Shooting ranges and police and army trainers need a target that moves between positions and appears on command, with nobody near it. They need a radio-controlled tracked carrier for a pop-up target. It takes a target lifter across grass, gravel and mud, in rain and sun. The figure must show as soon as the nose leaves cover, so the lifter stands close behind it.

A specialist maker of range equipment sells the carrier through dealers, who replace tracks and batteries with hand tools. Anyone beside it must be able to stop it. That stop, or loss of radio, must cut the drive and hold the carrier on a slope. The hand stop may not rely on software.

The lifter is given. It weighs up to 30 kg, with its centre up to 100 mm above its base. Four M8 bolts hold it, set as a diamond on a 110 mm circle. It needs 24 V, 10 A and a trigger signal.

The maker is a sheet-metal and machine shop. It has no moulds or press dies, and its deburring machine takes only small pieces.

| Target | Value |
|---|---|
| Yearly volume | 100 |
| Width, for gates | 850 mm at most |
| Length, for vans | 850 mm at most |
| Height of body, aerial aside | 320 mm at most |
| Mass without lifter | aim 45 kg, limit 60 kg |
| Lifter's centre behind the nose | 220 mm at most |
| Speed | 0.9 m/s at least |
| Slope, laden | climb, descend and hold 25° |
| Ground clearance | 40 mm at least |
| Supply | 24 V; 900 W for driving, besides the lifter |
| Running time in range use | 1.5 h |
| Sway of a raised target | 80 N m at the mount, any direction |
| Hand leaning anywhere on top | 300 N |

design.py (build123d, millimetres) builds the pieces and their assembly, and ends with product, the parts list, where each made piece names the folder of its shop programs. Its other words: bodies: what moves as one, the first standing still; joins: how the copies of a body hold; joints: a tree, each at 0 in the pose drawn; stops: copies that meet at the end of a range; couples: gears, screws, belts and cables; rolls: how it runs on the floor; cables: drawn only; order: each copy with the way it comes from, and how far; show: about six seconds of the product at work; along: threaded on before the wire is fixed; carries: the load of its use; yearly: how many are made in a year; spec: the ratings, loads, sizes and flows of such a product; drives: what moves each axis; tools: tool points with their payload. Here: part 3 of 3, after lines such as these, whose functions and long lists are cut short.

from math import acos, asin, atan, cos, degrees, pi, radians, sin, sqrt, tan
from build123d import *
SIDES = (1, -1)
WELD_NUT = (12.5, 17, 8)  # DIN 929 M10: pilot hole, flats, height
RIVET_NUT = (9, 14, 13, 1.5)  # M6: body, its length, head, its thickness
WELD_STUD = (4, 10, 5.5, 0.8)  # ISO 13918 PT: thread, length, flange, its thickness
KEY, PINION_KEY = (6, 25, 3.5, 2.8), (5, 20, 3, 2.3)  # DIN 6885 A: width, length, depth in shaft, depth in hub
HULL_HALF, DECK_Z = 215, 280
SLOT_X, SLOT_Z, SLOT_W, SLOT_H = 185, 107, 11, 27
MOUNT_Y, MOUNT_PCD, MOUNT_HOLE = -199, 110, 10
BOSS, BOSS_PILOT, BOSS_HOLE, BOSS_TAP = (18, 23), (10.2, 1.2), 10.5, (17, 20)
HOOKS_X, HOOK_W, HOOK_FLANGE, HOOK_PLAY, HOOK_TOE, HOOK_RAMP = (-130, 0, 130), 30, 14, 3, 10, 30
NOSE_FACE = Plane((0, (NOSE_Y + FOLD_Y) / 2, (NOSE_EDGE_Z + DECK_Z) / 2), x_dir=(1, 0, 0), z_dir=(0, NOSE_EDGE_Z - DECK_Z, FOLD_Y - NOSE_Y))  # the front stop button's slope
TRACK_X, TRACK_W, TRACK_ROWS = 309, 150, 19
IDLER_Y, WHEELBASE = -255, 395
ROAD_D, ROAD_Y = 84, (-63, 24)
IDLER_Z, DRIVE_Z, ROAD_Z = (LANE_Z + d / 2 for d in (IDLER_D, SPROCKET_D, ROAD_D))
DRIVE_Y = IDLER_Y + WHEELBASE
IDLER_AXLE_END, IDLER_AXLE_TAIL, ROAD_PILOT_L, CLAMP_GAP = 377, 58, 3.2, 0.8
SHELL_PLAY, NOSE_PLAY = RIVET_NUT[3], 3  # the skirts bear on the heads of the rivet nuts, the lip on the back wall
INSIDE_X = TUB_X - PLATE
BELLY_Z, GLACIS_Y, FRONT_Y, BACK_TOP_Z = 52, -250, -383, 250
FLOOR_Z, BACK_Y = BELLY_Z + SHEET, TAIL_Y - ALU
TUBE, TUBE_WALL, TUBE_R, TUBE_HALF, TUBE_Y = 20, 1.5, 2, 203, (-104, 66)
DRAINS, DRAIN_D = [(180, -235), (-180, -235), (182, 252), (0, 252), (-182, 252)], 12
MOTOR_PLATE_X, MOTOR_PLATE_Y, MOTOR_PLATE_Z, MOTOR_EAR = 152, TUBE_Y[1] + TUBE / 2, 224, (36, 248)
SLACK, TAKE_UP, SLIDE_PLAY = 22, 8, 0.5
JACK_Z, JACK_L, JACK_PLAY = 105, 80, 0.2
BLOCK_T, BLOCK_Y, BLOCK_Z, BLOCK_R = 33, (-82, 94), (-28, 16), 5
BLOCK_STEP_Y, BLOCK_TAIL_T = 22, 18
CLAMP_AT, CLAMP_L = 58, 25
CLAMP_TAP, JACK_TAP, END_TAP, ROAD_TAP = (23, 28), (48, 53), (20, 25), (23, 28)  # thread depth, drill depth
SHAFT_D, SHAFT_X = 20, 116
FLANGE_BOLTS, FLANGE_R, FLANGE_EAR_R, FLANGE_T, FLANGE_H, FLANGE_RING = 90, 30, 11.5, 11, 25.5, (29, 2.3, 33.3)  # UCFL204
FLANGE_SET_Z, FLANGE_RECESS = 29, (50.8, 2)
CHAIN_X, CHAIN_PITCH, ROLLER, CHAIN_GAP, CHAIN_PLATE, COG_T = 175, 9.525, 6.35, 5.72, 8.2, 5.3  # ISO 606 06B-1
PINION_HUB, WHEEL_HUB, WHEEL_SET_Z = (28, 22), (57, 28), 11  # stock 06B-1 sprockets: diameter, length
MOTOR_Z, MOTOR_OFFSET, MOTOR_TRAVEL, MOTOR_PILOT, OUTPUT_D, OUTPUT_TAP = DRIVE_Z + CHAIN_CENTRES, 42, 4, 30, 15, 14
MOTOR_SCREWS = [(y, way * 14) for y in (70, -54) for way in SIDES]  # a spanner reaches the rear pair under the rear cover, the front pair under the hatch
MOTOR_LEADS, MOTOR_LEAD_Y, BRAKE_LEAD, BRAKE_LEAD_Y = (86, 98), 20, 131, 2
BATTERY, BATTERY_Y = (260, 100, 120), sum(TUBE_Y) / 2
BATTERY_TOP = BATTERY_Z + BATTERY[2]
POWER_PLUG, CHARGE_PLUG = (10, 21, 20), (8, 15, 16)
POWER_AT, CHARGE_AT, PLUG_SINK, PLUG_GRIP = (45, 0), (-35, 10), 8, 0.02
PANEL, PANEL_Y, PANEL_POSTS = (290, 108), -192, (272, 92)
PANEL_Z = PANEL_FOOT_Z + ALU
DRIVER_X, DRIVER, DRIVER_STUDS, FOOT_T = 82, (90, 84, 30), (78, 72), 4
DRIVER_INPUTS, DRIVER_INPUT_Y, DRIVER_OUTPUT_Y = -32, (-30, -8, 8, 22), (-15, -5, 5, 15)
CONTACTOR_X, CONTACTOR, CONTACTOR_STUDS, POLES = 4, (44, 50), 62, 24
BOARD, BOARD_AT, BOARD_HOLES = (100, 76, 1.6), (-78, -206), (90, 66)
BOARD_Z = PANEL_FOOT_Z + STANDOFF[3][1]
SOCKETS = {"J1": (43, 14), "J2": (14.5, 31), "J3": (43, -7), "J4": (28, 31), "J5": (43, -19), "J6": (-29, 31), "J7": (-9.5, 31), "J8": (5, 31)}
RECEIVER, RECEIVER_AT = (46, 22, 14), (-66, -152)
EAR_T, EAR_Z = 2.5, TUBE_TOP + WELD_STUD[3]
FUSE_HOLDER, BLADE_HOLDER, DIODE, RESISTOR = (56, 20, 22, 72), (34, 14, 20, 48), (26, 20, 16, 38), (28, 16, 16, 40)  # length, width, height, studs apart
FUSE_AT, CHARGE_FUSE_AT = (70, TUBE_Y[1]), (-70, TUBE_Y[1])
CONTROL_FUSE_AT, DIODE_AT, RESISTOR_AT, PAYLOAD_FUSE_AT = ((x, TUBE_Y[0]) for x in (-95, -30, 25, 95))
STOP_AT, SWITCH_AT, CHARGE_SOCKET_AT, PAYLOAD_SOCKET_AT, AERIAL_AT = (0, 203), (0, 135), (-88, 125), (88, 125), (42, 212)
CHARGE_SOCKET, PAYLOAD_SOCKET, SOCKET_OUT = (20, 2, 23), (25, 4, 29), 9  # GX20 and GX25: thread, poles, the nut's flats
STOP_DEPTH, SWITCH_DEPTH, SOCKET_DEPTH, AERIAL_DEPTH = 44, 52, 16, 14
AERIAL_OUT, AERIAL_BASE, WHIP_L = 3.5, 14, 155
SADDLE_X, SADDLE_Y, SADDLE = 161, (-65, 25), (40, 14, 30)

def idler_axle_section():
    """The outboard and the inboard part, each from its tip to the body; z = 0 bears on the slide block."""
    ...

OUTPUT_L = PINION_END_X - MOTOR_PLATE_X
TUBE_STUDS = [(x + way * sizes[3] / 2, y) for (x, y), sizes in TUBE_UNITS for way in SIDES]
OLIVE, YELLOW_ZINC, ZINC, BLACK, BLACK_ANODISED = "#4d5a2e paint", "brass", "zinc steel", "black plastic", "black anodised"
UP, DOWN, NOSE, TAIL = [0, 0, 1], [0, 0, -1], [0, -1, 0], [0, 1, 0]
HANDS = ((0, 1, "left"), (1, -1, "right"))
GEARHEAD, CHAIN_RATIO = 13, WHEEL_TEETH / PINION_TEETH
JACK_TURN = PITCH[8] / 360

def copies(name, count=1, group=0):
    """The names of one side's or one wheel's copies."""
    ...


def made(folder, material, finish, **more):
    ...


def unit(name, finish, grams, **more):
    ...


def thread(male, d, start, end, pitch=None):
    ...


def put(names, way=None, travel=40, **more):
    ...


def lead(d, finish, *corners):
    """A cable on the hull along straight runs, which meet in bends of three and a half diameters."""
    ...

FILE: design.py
def harness():
    red, black, grey, blue = "red rubber", "black rubber", "grey rubber", "blue rubber"
    low_z, run_z, signal_z, high_z, case_z = FLOOR_Z + 10, FLOOR_Z + 21, 102, 222, EAR_Z + 12
    plug_x, plug_y, plug_z = POWER_AT[0], BATTERY_Y + POWER_AT[1], BATTERY_TOP + POWER_PLUG[2]
    switch_x, switch_y, switch_z = POLES / 2, BACK_Y - SWITCH_DEPTH, SWITCH_AT[1]
    live_x, bus_x, pole_z = CONTACTOR_X - POLES / 2, CONTACTOR_X + POLES / 2, PANEL_Z + CONTACTOR[1] + 6
    driver_x, driver_z, inlet_y = DRIVER_X + DRIVER_INPUTS, PANEL_Z + DRIVER[2], BACK_Y - SOCKET_DEPTH
    signal_y, plus_y, minus_y, zero_y = (PANEL_Y + y for y in DRIVER_INPUT_Y)
    socket = lambda name, z=BOARD_Z + BOARD[2], x=0, y=0: (BOARD_AT[0] + SOCKETS[name][0] + x, BOARD_AT[1] + SOCKETS[name][1] + y, z)
    end = lambda at, sizes, way: (at[0] + way * sizes[0] / 2, at[1], case_z)
    front = lambda at, sizes, way: (at[0] + way * sizes[0] / 4, at[1] - sizes[1] / 2, case_z - 2)
    pole = lambda x, level: (x, PANEL_Y + (6, 6, 3)[level], pole_z + (-2, 2, 6)[level])
    cables = [
        # 6 mm2: battery, fuse, main switch, contactor, driver and back
        lead(5, red, (plug_x, plug_y + 5, plug_z), (plug_x, plug_y + 5, high_z), (128, plug_y + 5, high_z), (128, TUBE_Y[1], case_z), end(FUSE_AT, FUSE_HOLDER, 1)),
        lead(5, red, end(FUSE_AT, FUSE_HOLDER, -1), (switch_x, TUBE_Y[1], case_z), (switch_x, 96, case_z), (switch_x, 120, switch_z), (switch_x, switch_y, switch_z)),
        lead(5, red, (-switch_x, switch_y, switch_z), (-switch_x, 185, switch_z), (-switch_x, 150, run_z), (-switch_x, 71, run_z), (170, 71, run_z), (170, -122, run_z), (live_x, -122, pole_z - 2), pole(live_x, 0)),
        lead(5, red, (bus_x + 6, PANEL_Y, pole_z), (driver_x, plus_y, pole_z), (driver_x, plus_y, driver_z)),
        lead(5, black, (plug_x, plug_y - 5, plug_z), (plug_x, plug_y - 5, high_z), (driver_x, minus_y, high_z), (driver_x, minus_y, driver_z)),
        # 6 mm2 as far as each small fuse, and to the diode and the resistor across the contactor
        lead(5, red, pole(live_x, 1), front(CONTROL_FUSE_AT, BLADE_HOLDER, 1)),
        lead(5, red, pole(live_x, 2), front(DIODE_AT, DIODE, -1)),
        lead(5, red, pole(live_x, 2), (CONTACTOR_X, -150, case_z + 2), front(RESISTOR_AT, RESISTOR, -1)),
        lead(5, red, pole(bus_x, 1), front(DIODE_AT, DIODE, 1)),
        lead(5, red, pole(bus_x, 2), front(RESISTOR_AT, RESISTOR, 1)),
        lead(5, red, pole(bus_x, 1), front(PAYLOAD_FUSE_AT, BLADE_HOLDER, -1)),
        # 0.75 mm2: the board's supply
        lead(2, red, socket("J1", y=-2), socket("J1", 150, y=-2), front(CONTROL_FUSE_AT, BLADE_HOLDER, -1)),
        lead(2, black, socket("J1", y=2), socket("J1", 122, y=2), (-20, -150, 122), (driver_x, -150, 122), (driver_x, zero_y, 122), (driver_x, zero_y, driver_z)),
        # board to driver, and receiver to board
        lead(3, grey, socket("J5"), socket("J5", 132), (driver_x + 2, signal_y + 6, 132), (driver_x + 2, signal_y + 6, driver_z)),
        lead(3, grey, socket("J4"), socket("J4", 112), (socket("J4")[0], RECEIVER_AT[1], 112), (socket("J4")[0], RECEIVER_AT[1], PANEL_Z + RECEIVER[2])),
    ]
    # 2.5 mm2: two leads to each motor
    motor_x, output_x, output_z = [side * (MOTOR_PLATE_X - z) for side in SIDES for z in MOTOR_LEADS[::side]], DRIVER_X - DRIVER_INPUTS + 7, PANEL_Z + 14
    for k, (x, y) in enumerate(zip(motor_x, DRIVER_OUTPUT_Y)):
        lane, turn = SADDLE_X + 9 - 6 * k, 73 - 4.3 * k
        cables.append(lead(3.6, (red, black)[k % 2], (output_x, PANEL_Y + y, output_z), (lane, PANEL_Y + y, output_z), (lane, -156, output_z), (lane, -133, low_z), (lane, turn, low_z), (x, turn, low_z), (x, 105, low_z), (x, 105, MOTOR_Z), (x, DRIVE_Y - MOTOR_LEAD_Y, MOTOR_Z)))
    # 1.5 mm2: the payload's supply
    x, z = PAYLOAD_SOCKET_AT
    to_payload = lambda lane, turn, shift: [(lane, turn, run_z), (x + shift, turn, run_z + 12), (x + shift, 110, z - 4), (x + shift, inlet_y, z - 4)]
    cables += [
        lead(3, red, end(PAYLOAD_FUSE_AT, BLADE_HOLDER, 1), (160, TUBE_Y[0], case_z), (160, -82, case_z), (160, -82, run_z), *to_payload(160, 65, 4)),
        lead(3, black, (driver_x + 5, minus_y, driver_z), (driver_x + 5, minus_y, 130), (154, -128, 130), (154, -90, run_z), *to_payload(154, 60, -4)),
    ]
    # On the right: each motor's brake and encoder, the payload's trigger, the stop loop and the aerial's coax
    right_lane = lambda lane, start, turn: [(lane, start, 116), (lane, -90, run_z), (lane, turn, run_z), (-110, turn, signal_z)]
    from_board = lambda name, shift=0: [socket(name, x=shift), socket(name, 116 + 2 * shift, x=shift)]
    for side, name, lane, start, turn in ((-1, "J6", -174, -146, 73), (1, "J7", -168, -139, 68)):
        cap_x = side * (MOTOR_PLATE_X - BRAKE_LEAD)
        cables.append(lead(4, grey, *from_board(name), *right_lane(lane, start, turn), (cap_x, turn, signal_z), (cap_x, 122, signal_z), (cap_x, 122, MOTOR_Z), (cap_x, DRIVE_Y - BRAKE_LEAD_Y, MOTOR_Z)))
    cables.append(lead(3, grey, *from_board("J8"), *right_lane(-162, -133, 64), (x - 12, 64, signal_z), (x - 12, 170, signal_z), (x - 12, 200, z + 4), (x, 230, z + 4), (x, inlet_y, z + 4)))
    stop_y, stop_z, blade_y = BACK_Y - STOP_DEPTH, STOP_AT[1] - 18, BACK_Y - 45
    nose = lambda x, y: tuple((NOSE_FACE.location * Pos(x, y, -34)).position)  # level with the front stop button's terminals
    cables += [
        lead(2, blue, *from_board("J2", -1.25), *right_lane(-157, -129, 60), (0, 60, signal_z - 6), (0, 205, signal_z - 6), (0, 205, switch_z - POLES / 2), (0, blade_y, switch_z - POLES / 2)),
        lead(2, blue, (0, blade_y, switch_z + POLES / 2), (0, blade_y - 10, switch_z + POLES / 2), (0, blade_y - 10, stop_z - 24), (0, stop_y + 4, stop_z - 12), (0, stop_y + 4, stop_z)),
        lead(2, blue, socket("J2", x=1.25), socket("J2", 200, x=1.25), nose(-62, 5), nose(-18, 5)),
        lead(2, blue, nose(-18, -5), nose(-153, -5), (-153, -200, 200), *right_lane(-153, -124, 57), (-30, 57, signal_z - 10), (-30, 240, signal_z - 10), (-30, 240, stop_z - 14), (-8, 240, stop_z - 14), (-8, 240, stop_z)),
        lead(2.5, black, (RECEIVER_AT[0] - RECEIVER[0] / 2, RECEIVER_AT[1], PANEL_Z + 7), (-110, RECEIVER_AT[1], PANEL_Z + 7), (-148, -105, run_z), (-148, 48, run_z), (-140, 54, 112), (-100, 64, 112), (AERIAL_AT[0], 64, 112), (AERIAL_AT[0], 245, 112), (AERIAL_AT[0], 245, AERIAL_AT[1]), (AERIAL_AT[0], BACK_Y - AERIAL_DEPTH, AERIAL_AT[1])),
    ]
    # the contactor's coil
    for way, finish in zip(SIDES, (red, black)):
        coil = (CONTACTOR_X - 3 * way, PANEL_Y - 16 + 1.25 * way)
        cables.append(lead(2, finish, socket("J3", y=1.5 * way), socket("J3", 154, y=1.5 * way), (*coil, 154), (*coil, PANEL_Z + CONTACTOR[1] + 4)))
    # 1.5 mm2: charging leads, the plus through its fuse
    plus_x, minus_x, y, top_z = CHARGE_AT[0] + 3, CHARGE_AT[0] - 3, BATTERY_Y + CHARGE_AT[1], BATTERY_TOP + CHARGE_PLUG[2]
    x, z = CHARGE_SOCKET_AT
    return cables + [
        lead(3, red, (plus_x, y, top_z), (plus_x, y, 210), (plus_x, TUBE_Y[1], 210), (plus_x, TUBE_Y[1], case_z), end(CHARGE_FUSE_AT, BLADE_HOLDER, 1)),
        lead(3, red, end(CHARGE_FUSE_AT, BLADE_HOLDER, -1), (-108, TUBE_Y[1], case_z), (-108, 92, case_z), (x - 4, 92, z), (x - 4, inlet_y, z)),
        lead(3, black, (minus_x, y, top_z), (minus_x, y, 210), (x + 4, 92, 210), (x + 4, 92, z), (x + 4, inlet_y, z)),
    ]


def wheel_group(name, kind, wheel, spacer, index, out, *more):
    """A free wheel or its hub with the bearings, pressed in from the outboard side."""
    rings = list(zip(copies(f"{kind} bearing inner ring", 2, index), copies(f"{kind} bearing outer ring", 2, index)))
    return {"group": name, "steps": [put(wheel), put(list(rings[0]), out, 60), put(spacer, out, 50), put(list(rings[1]), out), put(copies(f"{kind} circlip", 1, index), out, 20), *more]}


bodies, joins, joints, couples, stops, drives = {"hull": []}, [], [], [], [], []
sides, chassis, drive_steps, axle_steps, wheel_steps = [], [], [], [], []

for i, s, hand in HANDS:
    one = lambda name: f"{name}-{i + 1}"
    some = lambda name, count: copies(name, count, i)
    out, inside = [s, 0, 0], [-s, 0, 0]
    plate, block, track_copy = f"Side plate {hand}-1", f"Slide block {hand}-1", one("Track")
    drive, tension, jack = f"{hand} track", f"{hand} tension", f"{hand} jack"
    keys, housings, inserts, spacers = some("Key", 2), some("Flange housing", 2), some("Flange insert", 2), some("Idler spacer", 3)
    weld_nuts, flange_washers, insert_screws = some("Bearing weld nut", 4), some("Flange washer", 4), some("Insert screw", 2)

    bodies[f"{hand} sprocket"] = [*map(one, ("Sprocket", "Sprocket hub", "Drive shaft", "End washer", "End screw", "Chain wheel", "Chain wheel screw")), *some("Sprocket sleeve", 4), *some("Sprocket washer", 4), *some("Sprocket screw", 4), *keys, *inserts, *insert_screws, spacers[2]]
    bodies[f"{hand} pinion"] = [*map(one, ("Gearmotor output", "Pinion", "Pinion key", "Pinion washer", "Pinion screw"))]
    bodies[f"{hand} slide"] = [block, *map(one, ("Idler axle", "Idler axle washer", "Idler axle nut", "Idler nut")), *some("Clamp washer", 2), *some("Clamp bolt", 2), *some("Idler bearing inner ring", 2), *spacers[:2]]
    bodies[f"{hand} jack bolt"] = [one("Jack bolt"), one("Jack nut")]
    bodies[f"{hand} idler"] = [*map(one, ("Idler", "Idler hub", "Idler circlip")), *some("Idler bearing outer ring", 2), *some("Idler sleeve", 4), *some("Idler washer", 4), *some("Idler screw", 4)]

    # MIG fillets on the chassis, ground TIG corners on the shell, projection-welded nuts
    # The side plates' fillets on the floor have legs of 2, and pass under the road axles' washers.
    joins += [[a, b, "weld"] for a, b in ((plate, "Floor pan-1"), (one("Motor plate"), "Floor pan-1"), (one("Nose tab"), "Floor pan-1"), (one("Nose tab"), plate), ("Cross member-1", plate), ("Cross member-2", plate), ("Cross member-2", one("Motor plate")))]
    joins += [[n, one("Side wall"), "weld"] for n in ("Deck-1", "Payload channel-1", "Deck beam-1", one("Side ledge"))]
    joins += [[n, host, "weld"] for n in some("Axle rib", 4) for host in (plate, "Floor pan-1")] + [[n, plate, "crimp"] for n in some("Side rivet nut", 3)]
    joins += [[n, host, "weld"] for n, host in zip(weld_nuts, (plate, plate, one("Motor plate"), one("Motor plate")))]
    joins += [[ring, one("Idler hub"), "press"] for ring in some("Idler bearing outer ring", 2)] + [[one("Shaft seal"), one("Seal carrier"), "press"]]

    joints += [
        {"name": drive, "type": "hinge", "on": "hull", "moves": f"{hand} sprocket", "at": [s * TRACK_X, DRIVE_Y, DRIVE_Z], "axis": [1, 0, 0]},
        {"name": f"{hand} motor", "type": "hinge", "on": "hull", "moves": f"{hand} pinion", "at": [s * CHAIN_X, DRIVE_Y, MOTOR_Z], "axis": [1, 0, 0]},
        {"name": jack, "type": "hinge", "on": "hull", "moves": f"{hand} jack bolt", "at": [s * SLOT_X, FRONT_Y, JACK_Z], "axis": TAIL, "range": [-SLACK / JACK_TURN, TAKE_UP / JACK_TURN]},
        {"name": tension, "type": "slide", "on": "hull", "moves": f"{hand} slide", "at": [s * INSIDE_X, IDLER_Y, IDLER_Z], "axis": NOSE, "range": [-SLACK, TAKE_UP], "holds_by": [some("Clamp washer", 2)[0], plate]},
        {"name": f"{hand} idler", "type": "hinge", "on": f"{hand} slide", "moves": f"{hand} idler", "at": [s * TRACK_X, IDLER_Y, IDLER_Z], "axis": [1, 0, 0]},
    ]
    stops += [{"joint": tension, "at": at, "between": [one("Idler axle"), plate]} for at in (-SLACK, TAKE_UP)]
    couples += [
        {"follows": f"{hand} motor", "drive": drive, "between": [one("Pinion"), one("Chain wheel")], "belt": one("Chain")},
        {"follows": f"{hand} idler", "drive": drive, "between": [one("Idler"), one("Sprocket")], "belt": track_copy},
        {"follows": tension, "drive": jack, "ratio": JACK_TURN, "between": [block, one("Jack bolt")]},
    ]
    # 1.1 N m at 3000 rpm, through 25:1 at 87%. The spring brake holds 17.5 N m at the sprocket; laden on 30 degrees it needs 16.
    drives.append({"joint": drive, "by": [one("Gearmotor"), one("Gearmotor output")], "rated": 24, "peak": 50, "speed": 3000 * 6 / GEARHEAD / CHAIN_RATIO, "brake": True})

    sides += [{"group": f"{hand} side", "steps": [put(plate), put(weld_nuts[:2], inside, 10)]}]
    chassis += [
        {"group": f"{hand} motor plate", "steps": [put(one("Motor plate")), put(weld_nuts[2:], out, 10)]}, put(f"@{hand} motor plate", UP, 220),
        put(one("Nose tab"), inside, 60), put(some("Axle rib", 4), inside, 25),
    ]
    drive_steps += [
        put(one("Centring ring"), inside, 10), put([housings[0], inserts[0]], inside), put(flange_washers[:2], inside), put(some("Inner flange bolt", 2), inside),
        {"group": f"{hand} shaft", "steps": [put(one("Drive shaft")), put(keys[0], UP, 15)]}, put(f"@{hand} shaft", out, 120),
        put(one("Chain wheel"), path=[[0, 0, 30], [-s * 14, 0, 0], [0, 0, 170]], aside={one("Drive shaft"): [s * 90, 0, 0], keys[0]: [s * 90, 0, 0]}),
        {"group": f"{hand} seal", "steps": [put(one("Seal carrier")), put(one("Shaft seal"), out, 15)]}, put(f"@{hand} seal", out, 130),
        put([housings[1], inserts[1]], out, 120), put(flange_washers[2:], out), put(some("Outer flange bolt", 2), out, 50),
        put([*insert_screws, one("Chain wheel screw")], UP, 30),
        {"group": f"{hand} gearmotor", "steps": [put([one("Gearmotor"), one("Gearmotor output")]), put(one("Pinion key"), UP, 15), put(one("Pinion"), out), put(one("Pinion washer"), out), put(one("Pinion screw"), out)]},
        put(f"@{hand} gearmotor", UP, 130), put(some("Motor washer", 4), out, 20), put(some("Motor screw", 4), out, 25),
        put(one("Chain"), in_place="opened"), put(f"Chain guard {hand}-1", UP, 190), put(some("Guard screw", 2), out, 15),
    ]
    axle_steps += [
        put(one("Jack washer"), NOSE), put(one("Jack bolt"), NOSE, 130), put(one("Jack nut"), path=[[0, 120, 0], [-s * 40, 0, 0], [0, 0, 100]]),
        put(block, path=[[0, 40, 0], [-s * 45, 0, 0], [0, -55, 0], [0, 0, 100]]), put(some("Clamp washer", 2), out), put(some("Clamp bolt", 2), out), put(one("Idler axle"), out, 80), put(one("Idler axle washer"), inside), put(one("Idler axle nut"), inside),
        put(some("Road axle", 2), out), put(some("Road axle washer", 2), inside), put(some("Road axle bolt", 2), inside, 55),
    ]
    wheel_steps += [
        put(spacers[2], out, 80), put(keys[1], UP, 15),
        {"group": f"{hand} sprocket", "steps": [put(one("Sprocket hub")), put(one("Sprocket"), out, 60), put(some("Sprocket sleeve", 4), out, 55), put(some("Sprocket washer", 4), out), put(some("Sprocket screw", 4), out, 60)]},
        wheel_group(f"{hand} idler", "Idler", one("Idler hub"), spacers[0], i, out, put(one("Idler"), out, 60), put(some("Idler sleeve", 4), out), put(some("Idler washer", 4), out), put(some("Idler screw", 4), out)),
    ]
    wheels = [f"@{hand} sprocket", f"@{hand} idler"]
    for k, (y, place) in enumerate(zip(ROAD_Y, ("front", "rear")), 2 * i):
        name, wheel, rings = f"{hand} {place} road wheel", f"Road wheel-{k + 1}", copies("Road bearing outer ring", 2, k)
        bodies[name] = [wheel, f"Road circlip-{k + 1}", *rings]
        joins += [[ring, wheel, "press"] for ring in rings]
        joints.append({"name": name, "type": "hinge", "on": "hull", "moves": name, "at": [s * TRACK_X, y, ROAD_Z], "axis": [1, 0, 0]})
        couples.append({"follows": name, "drive": drive, "between": [wheel, one("Sprocket")], "belt": track_copy})
        wheel_steps.append(wheel_group(name, "Road", wheel, f"Road spacer-{k + 1}", k, out))
        wheels.append(f"@{name}")
    # The track is laid round the four loose wheels, and all go onto their axles together, with the slide drawn back: no tooth passes over a rim.
    wheel_steps += [
        {"group": f"{hand} running gear", "steps": [put(wheels), put(track_copy, in_place="wound")]}, put(f"@{hand} running gear", out, 160),
        put([one("End washer"), spacers[1], *some("Road wheel washer", 2)], out, 70), put([one("End screw"), one("Idler nut"), *some("Road wheel screw", 2)], out, 70),
    ]

# The whip turns stiffly on its base.
bodies["aerial"] = ["Aerial-1"]
joints.append({"name": "aerial", "type": "hinge", "on": "hull", "moves": "aerial", "at": [AERIAL_AT[0], BACK_Y + AERIAL_OUT + AERIAL_BASE, AERIAL_AT[1]], "axis": NOSE, "range": [0, 90], "holds_by": ["Aerial base-1", "Aerial-1"]})

# Hatch ribs, hooks, ledges, beam, coamings and channel are spot-welded, and the laps are sealed round the mount's holes. Plate, bosses and hoop are TIG-welded, studs shot on.
joins += [[n, "Deck-1", "weld"] for n in ("Payload channel-1", "Deck beam-1", "Nose ledge-1", *copies("Coaming", 2))] + [[n, "Payload plate-1", "weld"] for n in copies("Payload boss", 4)]
joins += [["Payload plate-1", "Payload channel-1", "weld"], ["Rear hoop-1", "Floor pan-1", "weld"]]
joins += [[n, "Hatch-1", "weld"] for n in copies("Hatch rib", 2)] + [[n, "Rear cover-1", "weld"] for n in copies("Cover hook", 3)]
joins += [[f"Tube stud-{k + 1}", f"Cross member-{TUBE_Y.index(y) + 1}", "weld"] for k, (_, y) in enumerate(TUBE_STUDS)]
joins += [[n, "Floor pan-1", "press"] for n in copies("Tray stud", 4) + copies("Plate post", 4) + copies("Lip nut", 3)] + [[n, "Floor pan-1", "snap"] for n in copies("Drain", len(DRAINS))]
joins += [[n, "Deck-1", "press"] for n in copies("Cover nut", 3)] + [[n, f"Coaming-{k + 1}", "press"] for k in range(2) for n in copies("Hatch nut", 2, k)]
joins += [[n, "Electronics plate-1", "press"] for n in copies("Unit stud", 6) + copies("Standoff", 4)]
# The plugs hold by their spring contacts and the key by its bayonet
joins += [["Power plug-1", "Battery-1", "press"], ["Charge plug-1", "Battery-1", "press"], ["Switch key-1", "Main switch-1", "press"]]
joins += [["Charge cap-1", "Charge socket-1", "press"], ["Payload cap-1", "Payload socket-1", "press"]]
# self-adhesive backs
joins += [[a, b, "glue"] for a, b in (("Hatch gasket-1", "Deck-1"), ("Cover gasket-1", "Deck-1"), ("Battery pad-1", "Battery tray-1"), ("Receiver-1", "Electronics plate-1"))]
joins += [[n, "Floor pan-1", "glue"] for n in copies("Cable saddle", 4)]
joins += [[n, "Deck-1", "glue"] for n in copies("Hatch spacer", 4)]  # bonded in the gasket's holes, they set its squeeze

STEEL, PLATE_STEEL, BODY_STEEL, SHEET_ALU, BAR_ALU = "mild steel S235", "structural steel S355", "steel DC01", "aluminium 5052-H32", "aluminium 6061-T6"
block_threads = lambda s: [thread(False, 8, (0, y, 0), (-s * deep, y, 0)) for y, deep in ((CLAMP_AT, BLOCK_TAIL_T), (-CLAMP_AT, CLAMP_TAP[0]))] + [thread(False, 8, *[(s * (SLOT_X - INSIDE_X), BLOCK_Y[0] + deep, JACK_Z - IDLER_Z) for deep in (0, JACK_TAP[0])])]
panel_nut = lambda name, d, pitch, height, grams: unit(name, "chrome", grams, material="brass", threads=[thread(False, d, 0, height, pitch)])
THICK_M8 = unit("thick washer DIN 7349 M8", ZINC, 9, material="steel")
GEARMOTOR = "DC gear motor 24 V 350 W, 3000 rpm, 13:1, with Hall encoder and 0.7 N m spring-applied brake, released by 24 V 10 W"
FLANGE_UNIT, WHIP = "flange bearing unit UCFL204 with machined centring recess 50.8", "2.4 GHz whip aerial with SMA swivel elbow"

product = {
    "name": "Tracked carrier for a pop-up target",
    "yearly": 100,
    "pieces": {
        "Deck": made("deck", SHEET_ALU, OLIVE),
        "Side wall": made("side_wall", SHEET_ALU, OLIVE),
        "Payload channel": made("payload_channel", SHEET_ALU, OLIVE),
        "Side ledge": made("side_ledge", SHEET_ALU, OLIVE),
        "Nose ledge": made("nose_ledge", SHEET_ALU, OLIVE),
        "Payload plate": made("payload_plate", SHEET_ALU, OLIVE),
        "Payload boss": made("payload_boss", BAR_ALU, OLIVE, threads=[thread(False, 8, BOSS_PILOT[1], BOSS_PILOT[1] - BOSS_TAP[0])]),
        "Deck beam": made("deck_beam", SHEET_ALU, OLIVE),
        "Coaming": made("coaming", SHEET_ALU, OLIVE),
        "Hatch": made("hatch", SHEET_ALU, OLIVE),
        "Hatch rib": made("hatch_rib", SHEET_ALU, OLIVE),
        "Rear cover": made("rear_cover", SHEET_ALU, OLIVE),
        "Cover hook": made("cover_hook", SHEET_ALU, OLIVE),
        "Hatch gasket": made("hatch_gasket", "foam", "black rubber"),
        "Cover gasket": made("cover_gasket", "foam", "black rubber"),
        "Floor pan": made("floor_pan", BODY_STEEL, OLIVE),
        "Side plate left": made("side_plate_left", PLATE_STEEL, OLIVE),
        "Side plate right": made("side_plate_right", PLATE_STEEL, OLIVE),
        "Motor plate": made("motor_plate", PLATE_STEEL, OLIVE),
        "Nose tab": made("nose_tab", PLATE_STEEL, OLIVE),
        "Axle rib": made("axle_rib", PLATE_STEEL, OLIVE),
        "Cross member": made("cross_member", STEEL, OLIVE),
        "Rear hoop": made("rear_hoop", STEEL, OLIVE),
        "Sprocket": made("sprocket", "PA6", BLACK),
        "Sprocket hub": made("sprocket_hub", "aluminium 7075-T6", "aluminium"),
        "Sprocket sleeve": made("sprocket_sleeve", "free-cutting steel 11SMnPb30", ZINC),
        "Drive shaft": made("drive_shaft", "steel C45", ZINC),
        "End washer": made("end_washer", "free-cutting steel 11SMnPb30", ZINC),
        "Pinion washer": made("pinion_washer", "free-cutting steel 11SMnPb30", ZINC),
        "Seal carrier": made("seal_carrier", BAR_ALU, "aluminium"),
        "Centring ring": made("centring_ring", "free-cutting steel 11SMnPb30", ZINC),
        "Chain guard left": made("chain_guard_left", SHEET_ALU, "aluminium"),
        "Chain guard right": made("chain_guard_right", SHEET_ALU, "aluminium"),
        "Idler": made("idler", "PA6", BLACK),
        "Idler hub": made("idler_hub", BAR_ALU, BLACK_ANODISED),
        "Idler sleeve": made("idler_sleeve", "free-cutting steel 11SMnPb30", ZINC),
        "Idler axle": made("idler_axle", "alloy steel 42CrMo4", "blackened steel", threads=[thread(True, 16, end[0][1], end[2][1]) for end in idler_axle_section()]),
        "Idler spacer": made("idler_spacer", "free-cutting steel 11SMnPb30", ZINC),
        "Slide block left": made("slide_block_left", BAR_ALU, "aluminium", threads=block_threads(1)),
        "Slide block right": made("slide_block_right", BAR_ALU, "aluminium", threads=block_threads(-1)),
        "Road wheel": made("road_wheel", BAR_ALU, BLACK_ANODISED),
        "Road axle": made("road_axle", "steel C45", ZINC),
        "Road spacer": made("road_spacer", "free-cutting steel 11SMnPb30", ZINC),
        "Battery tray": made("battery_tray", SHEET_ALU, "aluminium"),
        "Battery strap": made("battery_strap", SHEET_ALU, "aluminium"),
        "Battery pad": made("battery_pad", "foam", "black rubber"),
        "Electronics plate": made("electronics_plate", SHEET_ALU, "aluminium"),
        "Control board": made("control_board", "FR4", "green plastic"),

        "Track": unit("rubber track 150 x 72 x 19, corded endless belt", "#262628 rubber", 3060, material="rubber"),
        "Gearmotor": unit(GEARMOTOR, "black paint", 2950, threads=[thread(False, 6, (z, y, 0), (z, y, -14)) for y, z in MOTOR_SCREWS]),
        "Gearmotor output": unit(GEARMOTOR, "steel", 95, threads=[thread(False, 5, OUTPUT_L - CLAMP_GAP, OUTPUT_L - OUTPUT_TAP)]),
        "Pinion": unit("chain sprocket 06B-1, 13 teeth, bore 15 with keyway", "blackened steel", 95, material="steel"),
        "Chain wheel": unit("chain sprocket 06B-1, 25 teeth, bore 20 with keyway", "blackened steel", 570, material="steel", threads=[thread(False, 6, (WHEEL_HUB[0] / 2, 0, WHEEL_SET_Z), (SHAFT_D / 2 + KEY[3], 0, WHEEL_SET_Z))]),
        "Chain": unit("roller chain 06B-1, 38 links with connecting link", "steel", 150, material="steel"),
        "Flange housing": unit(FLANGE_UNIT, "#2c4f46 paint", 370, material="cast iron"),
        "Flange insert": unit(FLANGE_UNIT, "steel", 80, material="steel", threads=[thread(False, 6, (FLANGE_RING[0] / 2, 0, FLANGE_SET_Z), (SHAFT_D / 2, 0, FLANGE_SET_Z))]),
        "Shaft seal": unit("rotary shaft lip seal 20 x 35 x 7 NBR", "black rubber", 7, material="rubber NBR"),
        "Key": unit("parallel key DIN 6885 A 6 x 6 x 25", "steel", 7, material="steel"),
        "Pinion key": unit("parallel key DIN 6885 A 5 x 5 x 20", "steel", 4, material="steel"),
        "Road wheel washer": THICK_M8,
        "Clamp washer": THICK_M8,
        "Hatch spacer": unit("thick washer DIN 7349 M4", ZINC, 1.2, material="steel"),
        "Idler circlip": unit("circlip DIN 472 42 x 1.75", "blackened steel", 5, material="spring steel", flexible=True),
        "Road circlip": unit("circlip DIN 472 35 x 1.5", "blackened steel", 3.5, material="spring steel", flexible=True),
        "Bearing weld nut": unit("weld nut DIN 929 M10", OLIVE, 10, material="steel", threads=[thread(False, 10, -0.9, WELD_NUT[2])]),
        "Side rivet nut": unit("blind rivet nut M6, knurled, flat head", ZINC, 4, material="steel", threads=[thread(False, 6, RIVET_NUT[3], -RIVET_NUT[1])]),
        "Drain": unit("snap-in drain grommet 12 mm with one-way flap", "black rubber", 1, material="rubber EPDM"),
        "Tube stud": unit("weld stud ISO 13918 PT M4 x 10", "steel", 1, material="steel", threads=[thread(True, 4, WELD_STUD[3], WELD_STUD[1])]),

        "Battery": unit("lithium battery pack 24 V 30 Ah with 60 A protection board, 100 A peak, and thermistor", "#24508f plastic", 4800),
        "Power plug": unit("XT90 plug 90 A", "yellow plastic", 15),
        "Charge plug": unit("XT60 plug 30 A", "yellow plastic", 7),
        "Motor driver": unit("two-channel motor driver 24 V 2 x 25 A, 50 A peak, with current and temperature limit", "aluminium", 250),
        "Contactor": unit("DC contactor 100 A, coil 24 V 4 W", BLACK, 190),
        "Receiver": unit("six-channel radio receiver 5 V", BLACK, 15),
        "Fuse holder": unit("MIDI fuse holder with 60 A fuse", BLACK, 45),
        "Charge fuse holder": unit("blade fuse holder with 7.5 A fuse", BLACK, 15),
        "Control fuse holder": unit("blade fuse holder with 3 A fuse", BLACK, 15),
        "Payload fuse holder": unit("blade fuse holder with 10 A fuse", BLACK, 15),
        "Bypass diode": unit("Schottky diode module 100 V 100 A, insulated base", BLACK, 30),
        "Precharge resistor": unit("aluminium-housed resistor 100 ohm 25 W", "aluminium", 15),
        "Stop button": unit("latching emergency stop button 22 mm", "#c0281e plastic", 30, threads=[thread(True, 22, 0, -12, 1)]),
        "Stop contacts": unit("normally closed contact block 24 V 3 A with ring nut and push-on terminals", "grey plastic", 25, threads=[thread(False, 22, 0, 14, 1)]),
        "Main switch": unit("battery isolator switch 48 V 100 A with 3 A auxiliary contact", BLACK, 120, threads=[thread(True, 22, 0, 12, 1)]),
        "Switch key": unit("isolator key", "#c0281e plastic", 10),
        "Switch nut": panel_nut("panel nut M22 x 1", 22, 1, 5, 8),
        "Charge socket": unit("GX20 2-pole panel socket 10 A, female contacts", "chrome", 20, threads=[thread(True, CHARGE_SOCKET[0], 0, -10, 1)]),
        "Charge socket nut": panel_nut("panel nut M20 x 1", CHARGE_SOCKET[0], 1, 3, 4),
        "Charge cap": unit("tethered rubber dust cap 20 mm", "black rubber", 3, material="rubber EPDM"),
        "Payload socket": unit("GX25 4-pole panel socket 15 A, female contacts", "chrome", 32, threads=[thread(True, PAYLOAD_SOCKET[0], 0, -10, 1)]),
        "Payload socket nut": panel_nut("panel nut M25 x 1", PAYLOAD_SOCKET[0], 1, 3, 6),
        "Payload cap": unit("tethered rubber dust cap 25 mm", "black rubber", 4, material="rubber EPDM"),
        "Aerial jack": unit("SMA bulkhead jack", "brass", 4, threads=[thread(True, 6.35, 0, 10, 0.706)]),
        "Aerial nut": panel_nut("SMA panel nut 1/4-36", 6.35, 0.706, 2, 0.5),
        "Aerial base": unit(WHIP, BLACK, 5, threads=[thread(False, 6.35, 0, 6.5, 0.706)]),
        "Aerial": unit(WHIP, BLACK, 12),
        "Cable saddle": unit("self-adhesive nylon cable saddle", "white plastic", 3, material="PA6"),

        "Hatch screw": {"bought": "ISO7380 M4x12", "finish": "blackened steel"},
        "Side screw": unit("flanged button head screw ISO 7380-2 M6 x 16", "blackened steel", 5, material="steel", threads=[thread(True, 6, 0, -16)]),
        "Jack bolt": unit(f"socket head screw M8 x {JACK_L}, threaded to the head, 8.8", YELLOW_ZINC, 33, material="steel", threads=[thread(True, 8, 0, -JACK_L)]),
        "Idler nut": {"bought": "ISO7040 M16", "finish": "blackened steel"},
        # Screws that have no lock nut go in with medium-strength threadlocker. The idler axle's inner nut takes 50 N m.
        # The road axles' bolts are 10.9 and take 60 N m, on washers of 300 HV. Their collars and washers, the flange units and the motors lie on faces that are masked in coating, and waxed after.
        **{name: {"bought": part} for part, names in {
            "BEARING 6004": ("Idler bearing inner ring", "Idler bearing outer ring"), "BEARING 6202": ("Road bearing inner ring", "Road bearing outer ring"),
            "ISO4762 M3x6": ("Board screw",), "ISO4762 M5x10": ("Plate screw",), "ISO4762 M5x16": ("Pinion screw",), "ISO4762 M6x20": ("Idler screw",), "ISO4762 M6x45": ("Sprocket screw",),
            "ISO4762 M8x20": ("End screw",), f"ISO4762 M8x{CLAMP_L}": ("Clamp bolt",), "ISO4762 M10x20": ("Road axle bolt",), "ISO4762 M10x25": ("Inner flange bolt",), "ISO4762 M10x35": ("Outer flange bolt",),
            "ISO7380 M4x6": ("Guard screw",), "ISO7380 M5x8": ("Lip screw", "Cover screw"), "ISO4017 M6x16": ("Motor screw",),
            "ISO4026 M6x5": ("Insert screw",), "ISO4026 M6x16": ("Chain wheel screw",),
            "ISO10511 M4": ("Unit nut", "Tube stud nut"), "ISO7040 M6": ("Strap nut",), "ISO7040 M8": ("Jack nut",),
            "ISO7380 M8x20": ("Road wheel screw",), "ISO7040 M16": ("Idler axle nut",),
            "ISO7089 M6": ("Sprocket washer", "Idler washer", "Motor washer"), "ISO7089 M8": ("Jack washer",), "ISO7089 M10": ("Flange washer", "Road axle washer"), "ISO7089 M16": ("Idler axle washer",),
            "CLINCH M4": ("Hatch nut",), "CLINCH M5": ("Lip nut", "Cover nut"), "STANDOFF M3x10": ("Standoff",),
            "STUD M4x12": ("Unit stud",), "STANDOFF M5x30": ("Plate post",), "STUD M6x16": ("Tray stud",),
        }.items() for name in names},
    },
    "bodies": bodies,
    "joins": joins,
    "joints": joints,
    "stops": stops,
    "couples": couples,
    "drives": drives,
    "rolls": {"along": NOSE, "wheels": [["left track", "Sprocket-1"], ["right track", "Sprocket-2"]]},
    # The payload's centre lies up to 100 above the deck, as a target lifter's does; the controller ramps speed at 1.5 m/s2.
    "tools": [{"on": "Deck-1", "at": [0, MOUNT_Y, DECK_Z], "payload_kg": 30}],
    "carries": [{"on": ["Payload channel-1"], "newtons": 300}],
    # 24 V, 50 A: battery, XT90 plug, 60 A fuse, main switch, contactor, driver; 6 mm2, the minus lead straight to the driver.
    # Across the contactor, the resistor charges the driver before it closes (0.3 A at most), and the diode returns braking current to the battery while it is open.
    # Motors, 19 A rated and 39 A peak each: one driver channel and two 2.5 mm2 leads each.
    # 24 V, 1.2 A: from the contactor's live pole through the 3 A fuse to J1. The stop loop runs from J2 through the main switch's auxiliary contact and both stop buttons.
    # It alone feeds the contactor's coil (J3) and both brakes (J6, J7): once it opens, drives and payload are cut and the springs brake, whatever the motors generate.
    # The board has a switch in each return. It drops the brakes at rest, and the contactor too if the radio is lost, a track overspeeds or the supply leaves 20 to 31 V.
    # 5 V, 0.5 A: from the board to the receiver (J4, with its channels), both Hall encoders (J6, J7, with their pulses) and the payload's trigger (J8); J5 commands the driver.
    # No two-way lead fits another's socket: J1 is a JST VH, J2 a JST XH, J3 a Molex Micro-Fit and J8 a JST PH.
    # 24 V, 10 A: from behind the contactor through the 10 A fuse to the payload socket. 29.4 V, 5 A: charge socket, 7.5 A fuse, XT60 plug, the battery's protected charge port.
    "cables": harness(),
    "order": [
        *sides, {"group": "frame", "steps": [put("@left side"), put(copies("Cross member", 2), DOWN, 130), put("@right side", UP, 130)]},
        put("Floor pan-1"), put("@frame", UP, 220), *chassis, put("Rear hoop-1", TAIL), put(copies("Tube stud", len(TUBE_STUDS)), UP, 20),
        put(copies("Tray stud", 4) + copies("Plate post", 4) + copies("Drain", len(DRAINS)), DOWN, 40), put(copies("Lip nut", 3), NOSE, 10),
        put(copies("Side rivet nut", 3), [1, 0, 0], 20), put(copies("Side rivet nut", 3, 1), [-1, 0, 0], 20),
        put(["Main switch-1", "Aerial jack-1"], path=[[0, -20, 0], [0, 0, 160]]), put(["Switch nut-1", "Aerial nut-1"], TAIL, 20),
        put(["Stop button-1", "Charge socket-1", "Payload socket-1"], TAIL, 25), put(["Stop contacts-1", "Charge socket nut-1", "Payload socket nut-1"], NOSE, 20),
        put(["Switch key-1", "Charge cap-1", "Payload cap-1"], TAIL, 25), put(["Aerial base-1", "Aerial-1"], TAIL, 25),
        *drive_steps, *axle_steps,
        {"group": "electronics", "steps": [
            put("Electronics plate-1"), put(copies("Unit stud", 6) + copies("Standoff", 4), DOWN, 25),
            put(["Motor driver-1", "Contactor-1", "Control board-1", "Receiver-1"], UP), put(copies("Unit nut", 6) + copies("Board screw", 4), UP)]},
        put("@electronics", UP, 150), put(copies("Plate screw", 4), UP),
        put(["Fuse holder-1", "Charge fuse holder-1", "Control fuse holder-1", "Payload fuse holder-1", "Bypass diode-1", "Precharge resistor-1", *copies("Cable saddle", 4)], UP, 150),
        put(copies("Tube stud nut", len(TUBE_STUDS)), UP), put("Battery tray-1", UP, 150), put("Battery pad-1", UP, 150),
        {"group": "shell", "steps": [
            put("Deck-1"),
            {"group": "payload plate", "steps": [put("Payload plate-1"), put(copies("Payload boss", 4), DOWN, 10)]},
            {"group": "payload mount", "steps": [put("Payload channel-1"), put("@payload plate", DOWN)]}, put("@payload mount", DOWN, 220), put(["Deck beam-1", "Nose ledge-1", *copies("Coaming", 2)], DOWN, 220),
            *[step for i, s, hand in HANDS for step in ({"group": f"{hand} wall", "steps": [put(f"Side wall-{i + 1}"), put(f"Side ledge-{i + 1}", [-s, 0, 0])]}, put(f"@{hand} wall", [s, 0, 0]))],
            put(copies("Hatch nut", 4), DOWN, 10), put(copies("Cover nut", 3), [0, -1, -1], 10), put(["Hatch gasket-1", "Cover gasket-1"], UP), put(copies("Hatch spacer", 4), UP, 10),
            put("Stop button-2", [*NOSE_FACE.z_dir], 25), put("Stop contacts-2", [*-NOSE_FACE.z_dir], 20)]},
        put("@shell", path=[[0, NOSE_PLAY / 2, 0], [0, 0, 240]]), put(copies("Lip screw", 3), TAIL, 20), put(copies("Side screw", 3), [1, 0, 0], 20), put(copies("Side screw", 3, 1), [-1, 0, 0], 20),
        *wheel_steps,
        put("Battery-1", UP, 240), put(copies("Battery strap", 2), UP, 240), put(copies("Strap nut", 4), UP), put(["Power plug-1", "Charge plug-1"], UP),
        {"group": "hatch", "steps": [put("Hatch-1"), put(copies("Hatch rib", 2), DOWN)]}, put("@hatch", UP), put(copies("Hatch screw", 4), UP),
        {"group": "rear cover", "steps": [put("Rear cover-1"), put(copies("Cover hook", 3), DOWN)]}, put("@rear cover", path=[[0, 2, 1], [0, HOOK_TOE - HOOK_PLAY, 0], [0, 0, 50]]), put(copies("Cover screw", 3), [0, 1, 1]),
    ],
    "show": [
        {"move": {"aerial": 90}, "seconds": 0.7},
        {"move": {"roll": 1000}, "seconds": 2},
        {"move": {"roll": -500}, "seconds": 2.5},
        {"move": {"roll": 0}, "seconds": 1.5},
    ],
    "spec": {"size": [2 * TRACK_X + TRACK_W, None, None], "grams": 45000, "volts": 24, "watts": 900, "loads": [
        {"on": "Road wheel-1", "newtons": 800, "way": UP}, {"on": "Idler-1", "newtons": 800, "way": UP}, {"on": "Sprocket-1", "newtons": 800, "way": UP},
        {"on": "Idler-2", "newtons": 1850, "way": TAIL}, {"joint": "left track", "newton_metres": 50}, {"on": "Hatch-1", "newtons": 300, "way": DOWN},
        {"on": "Payload boss-1", "newtons": 800, "way": DOWN}, {"on": "Rear hoop-1", "newtons": 650, "way": NOSE}]},
}
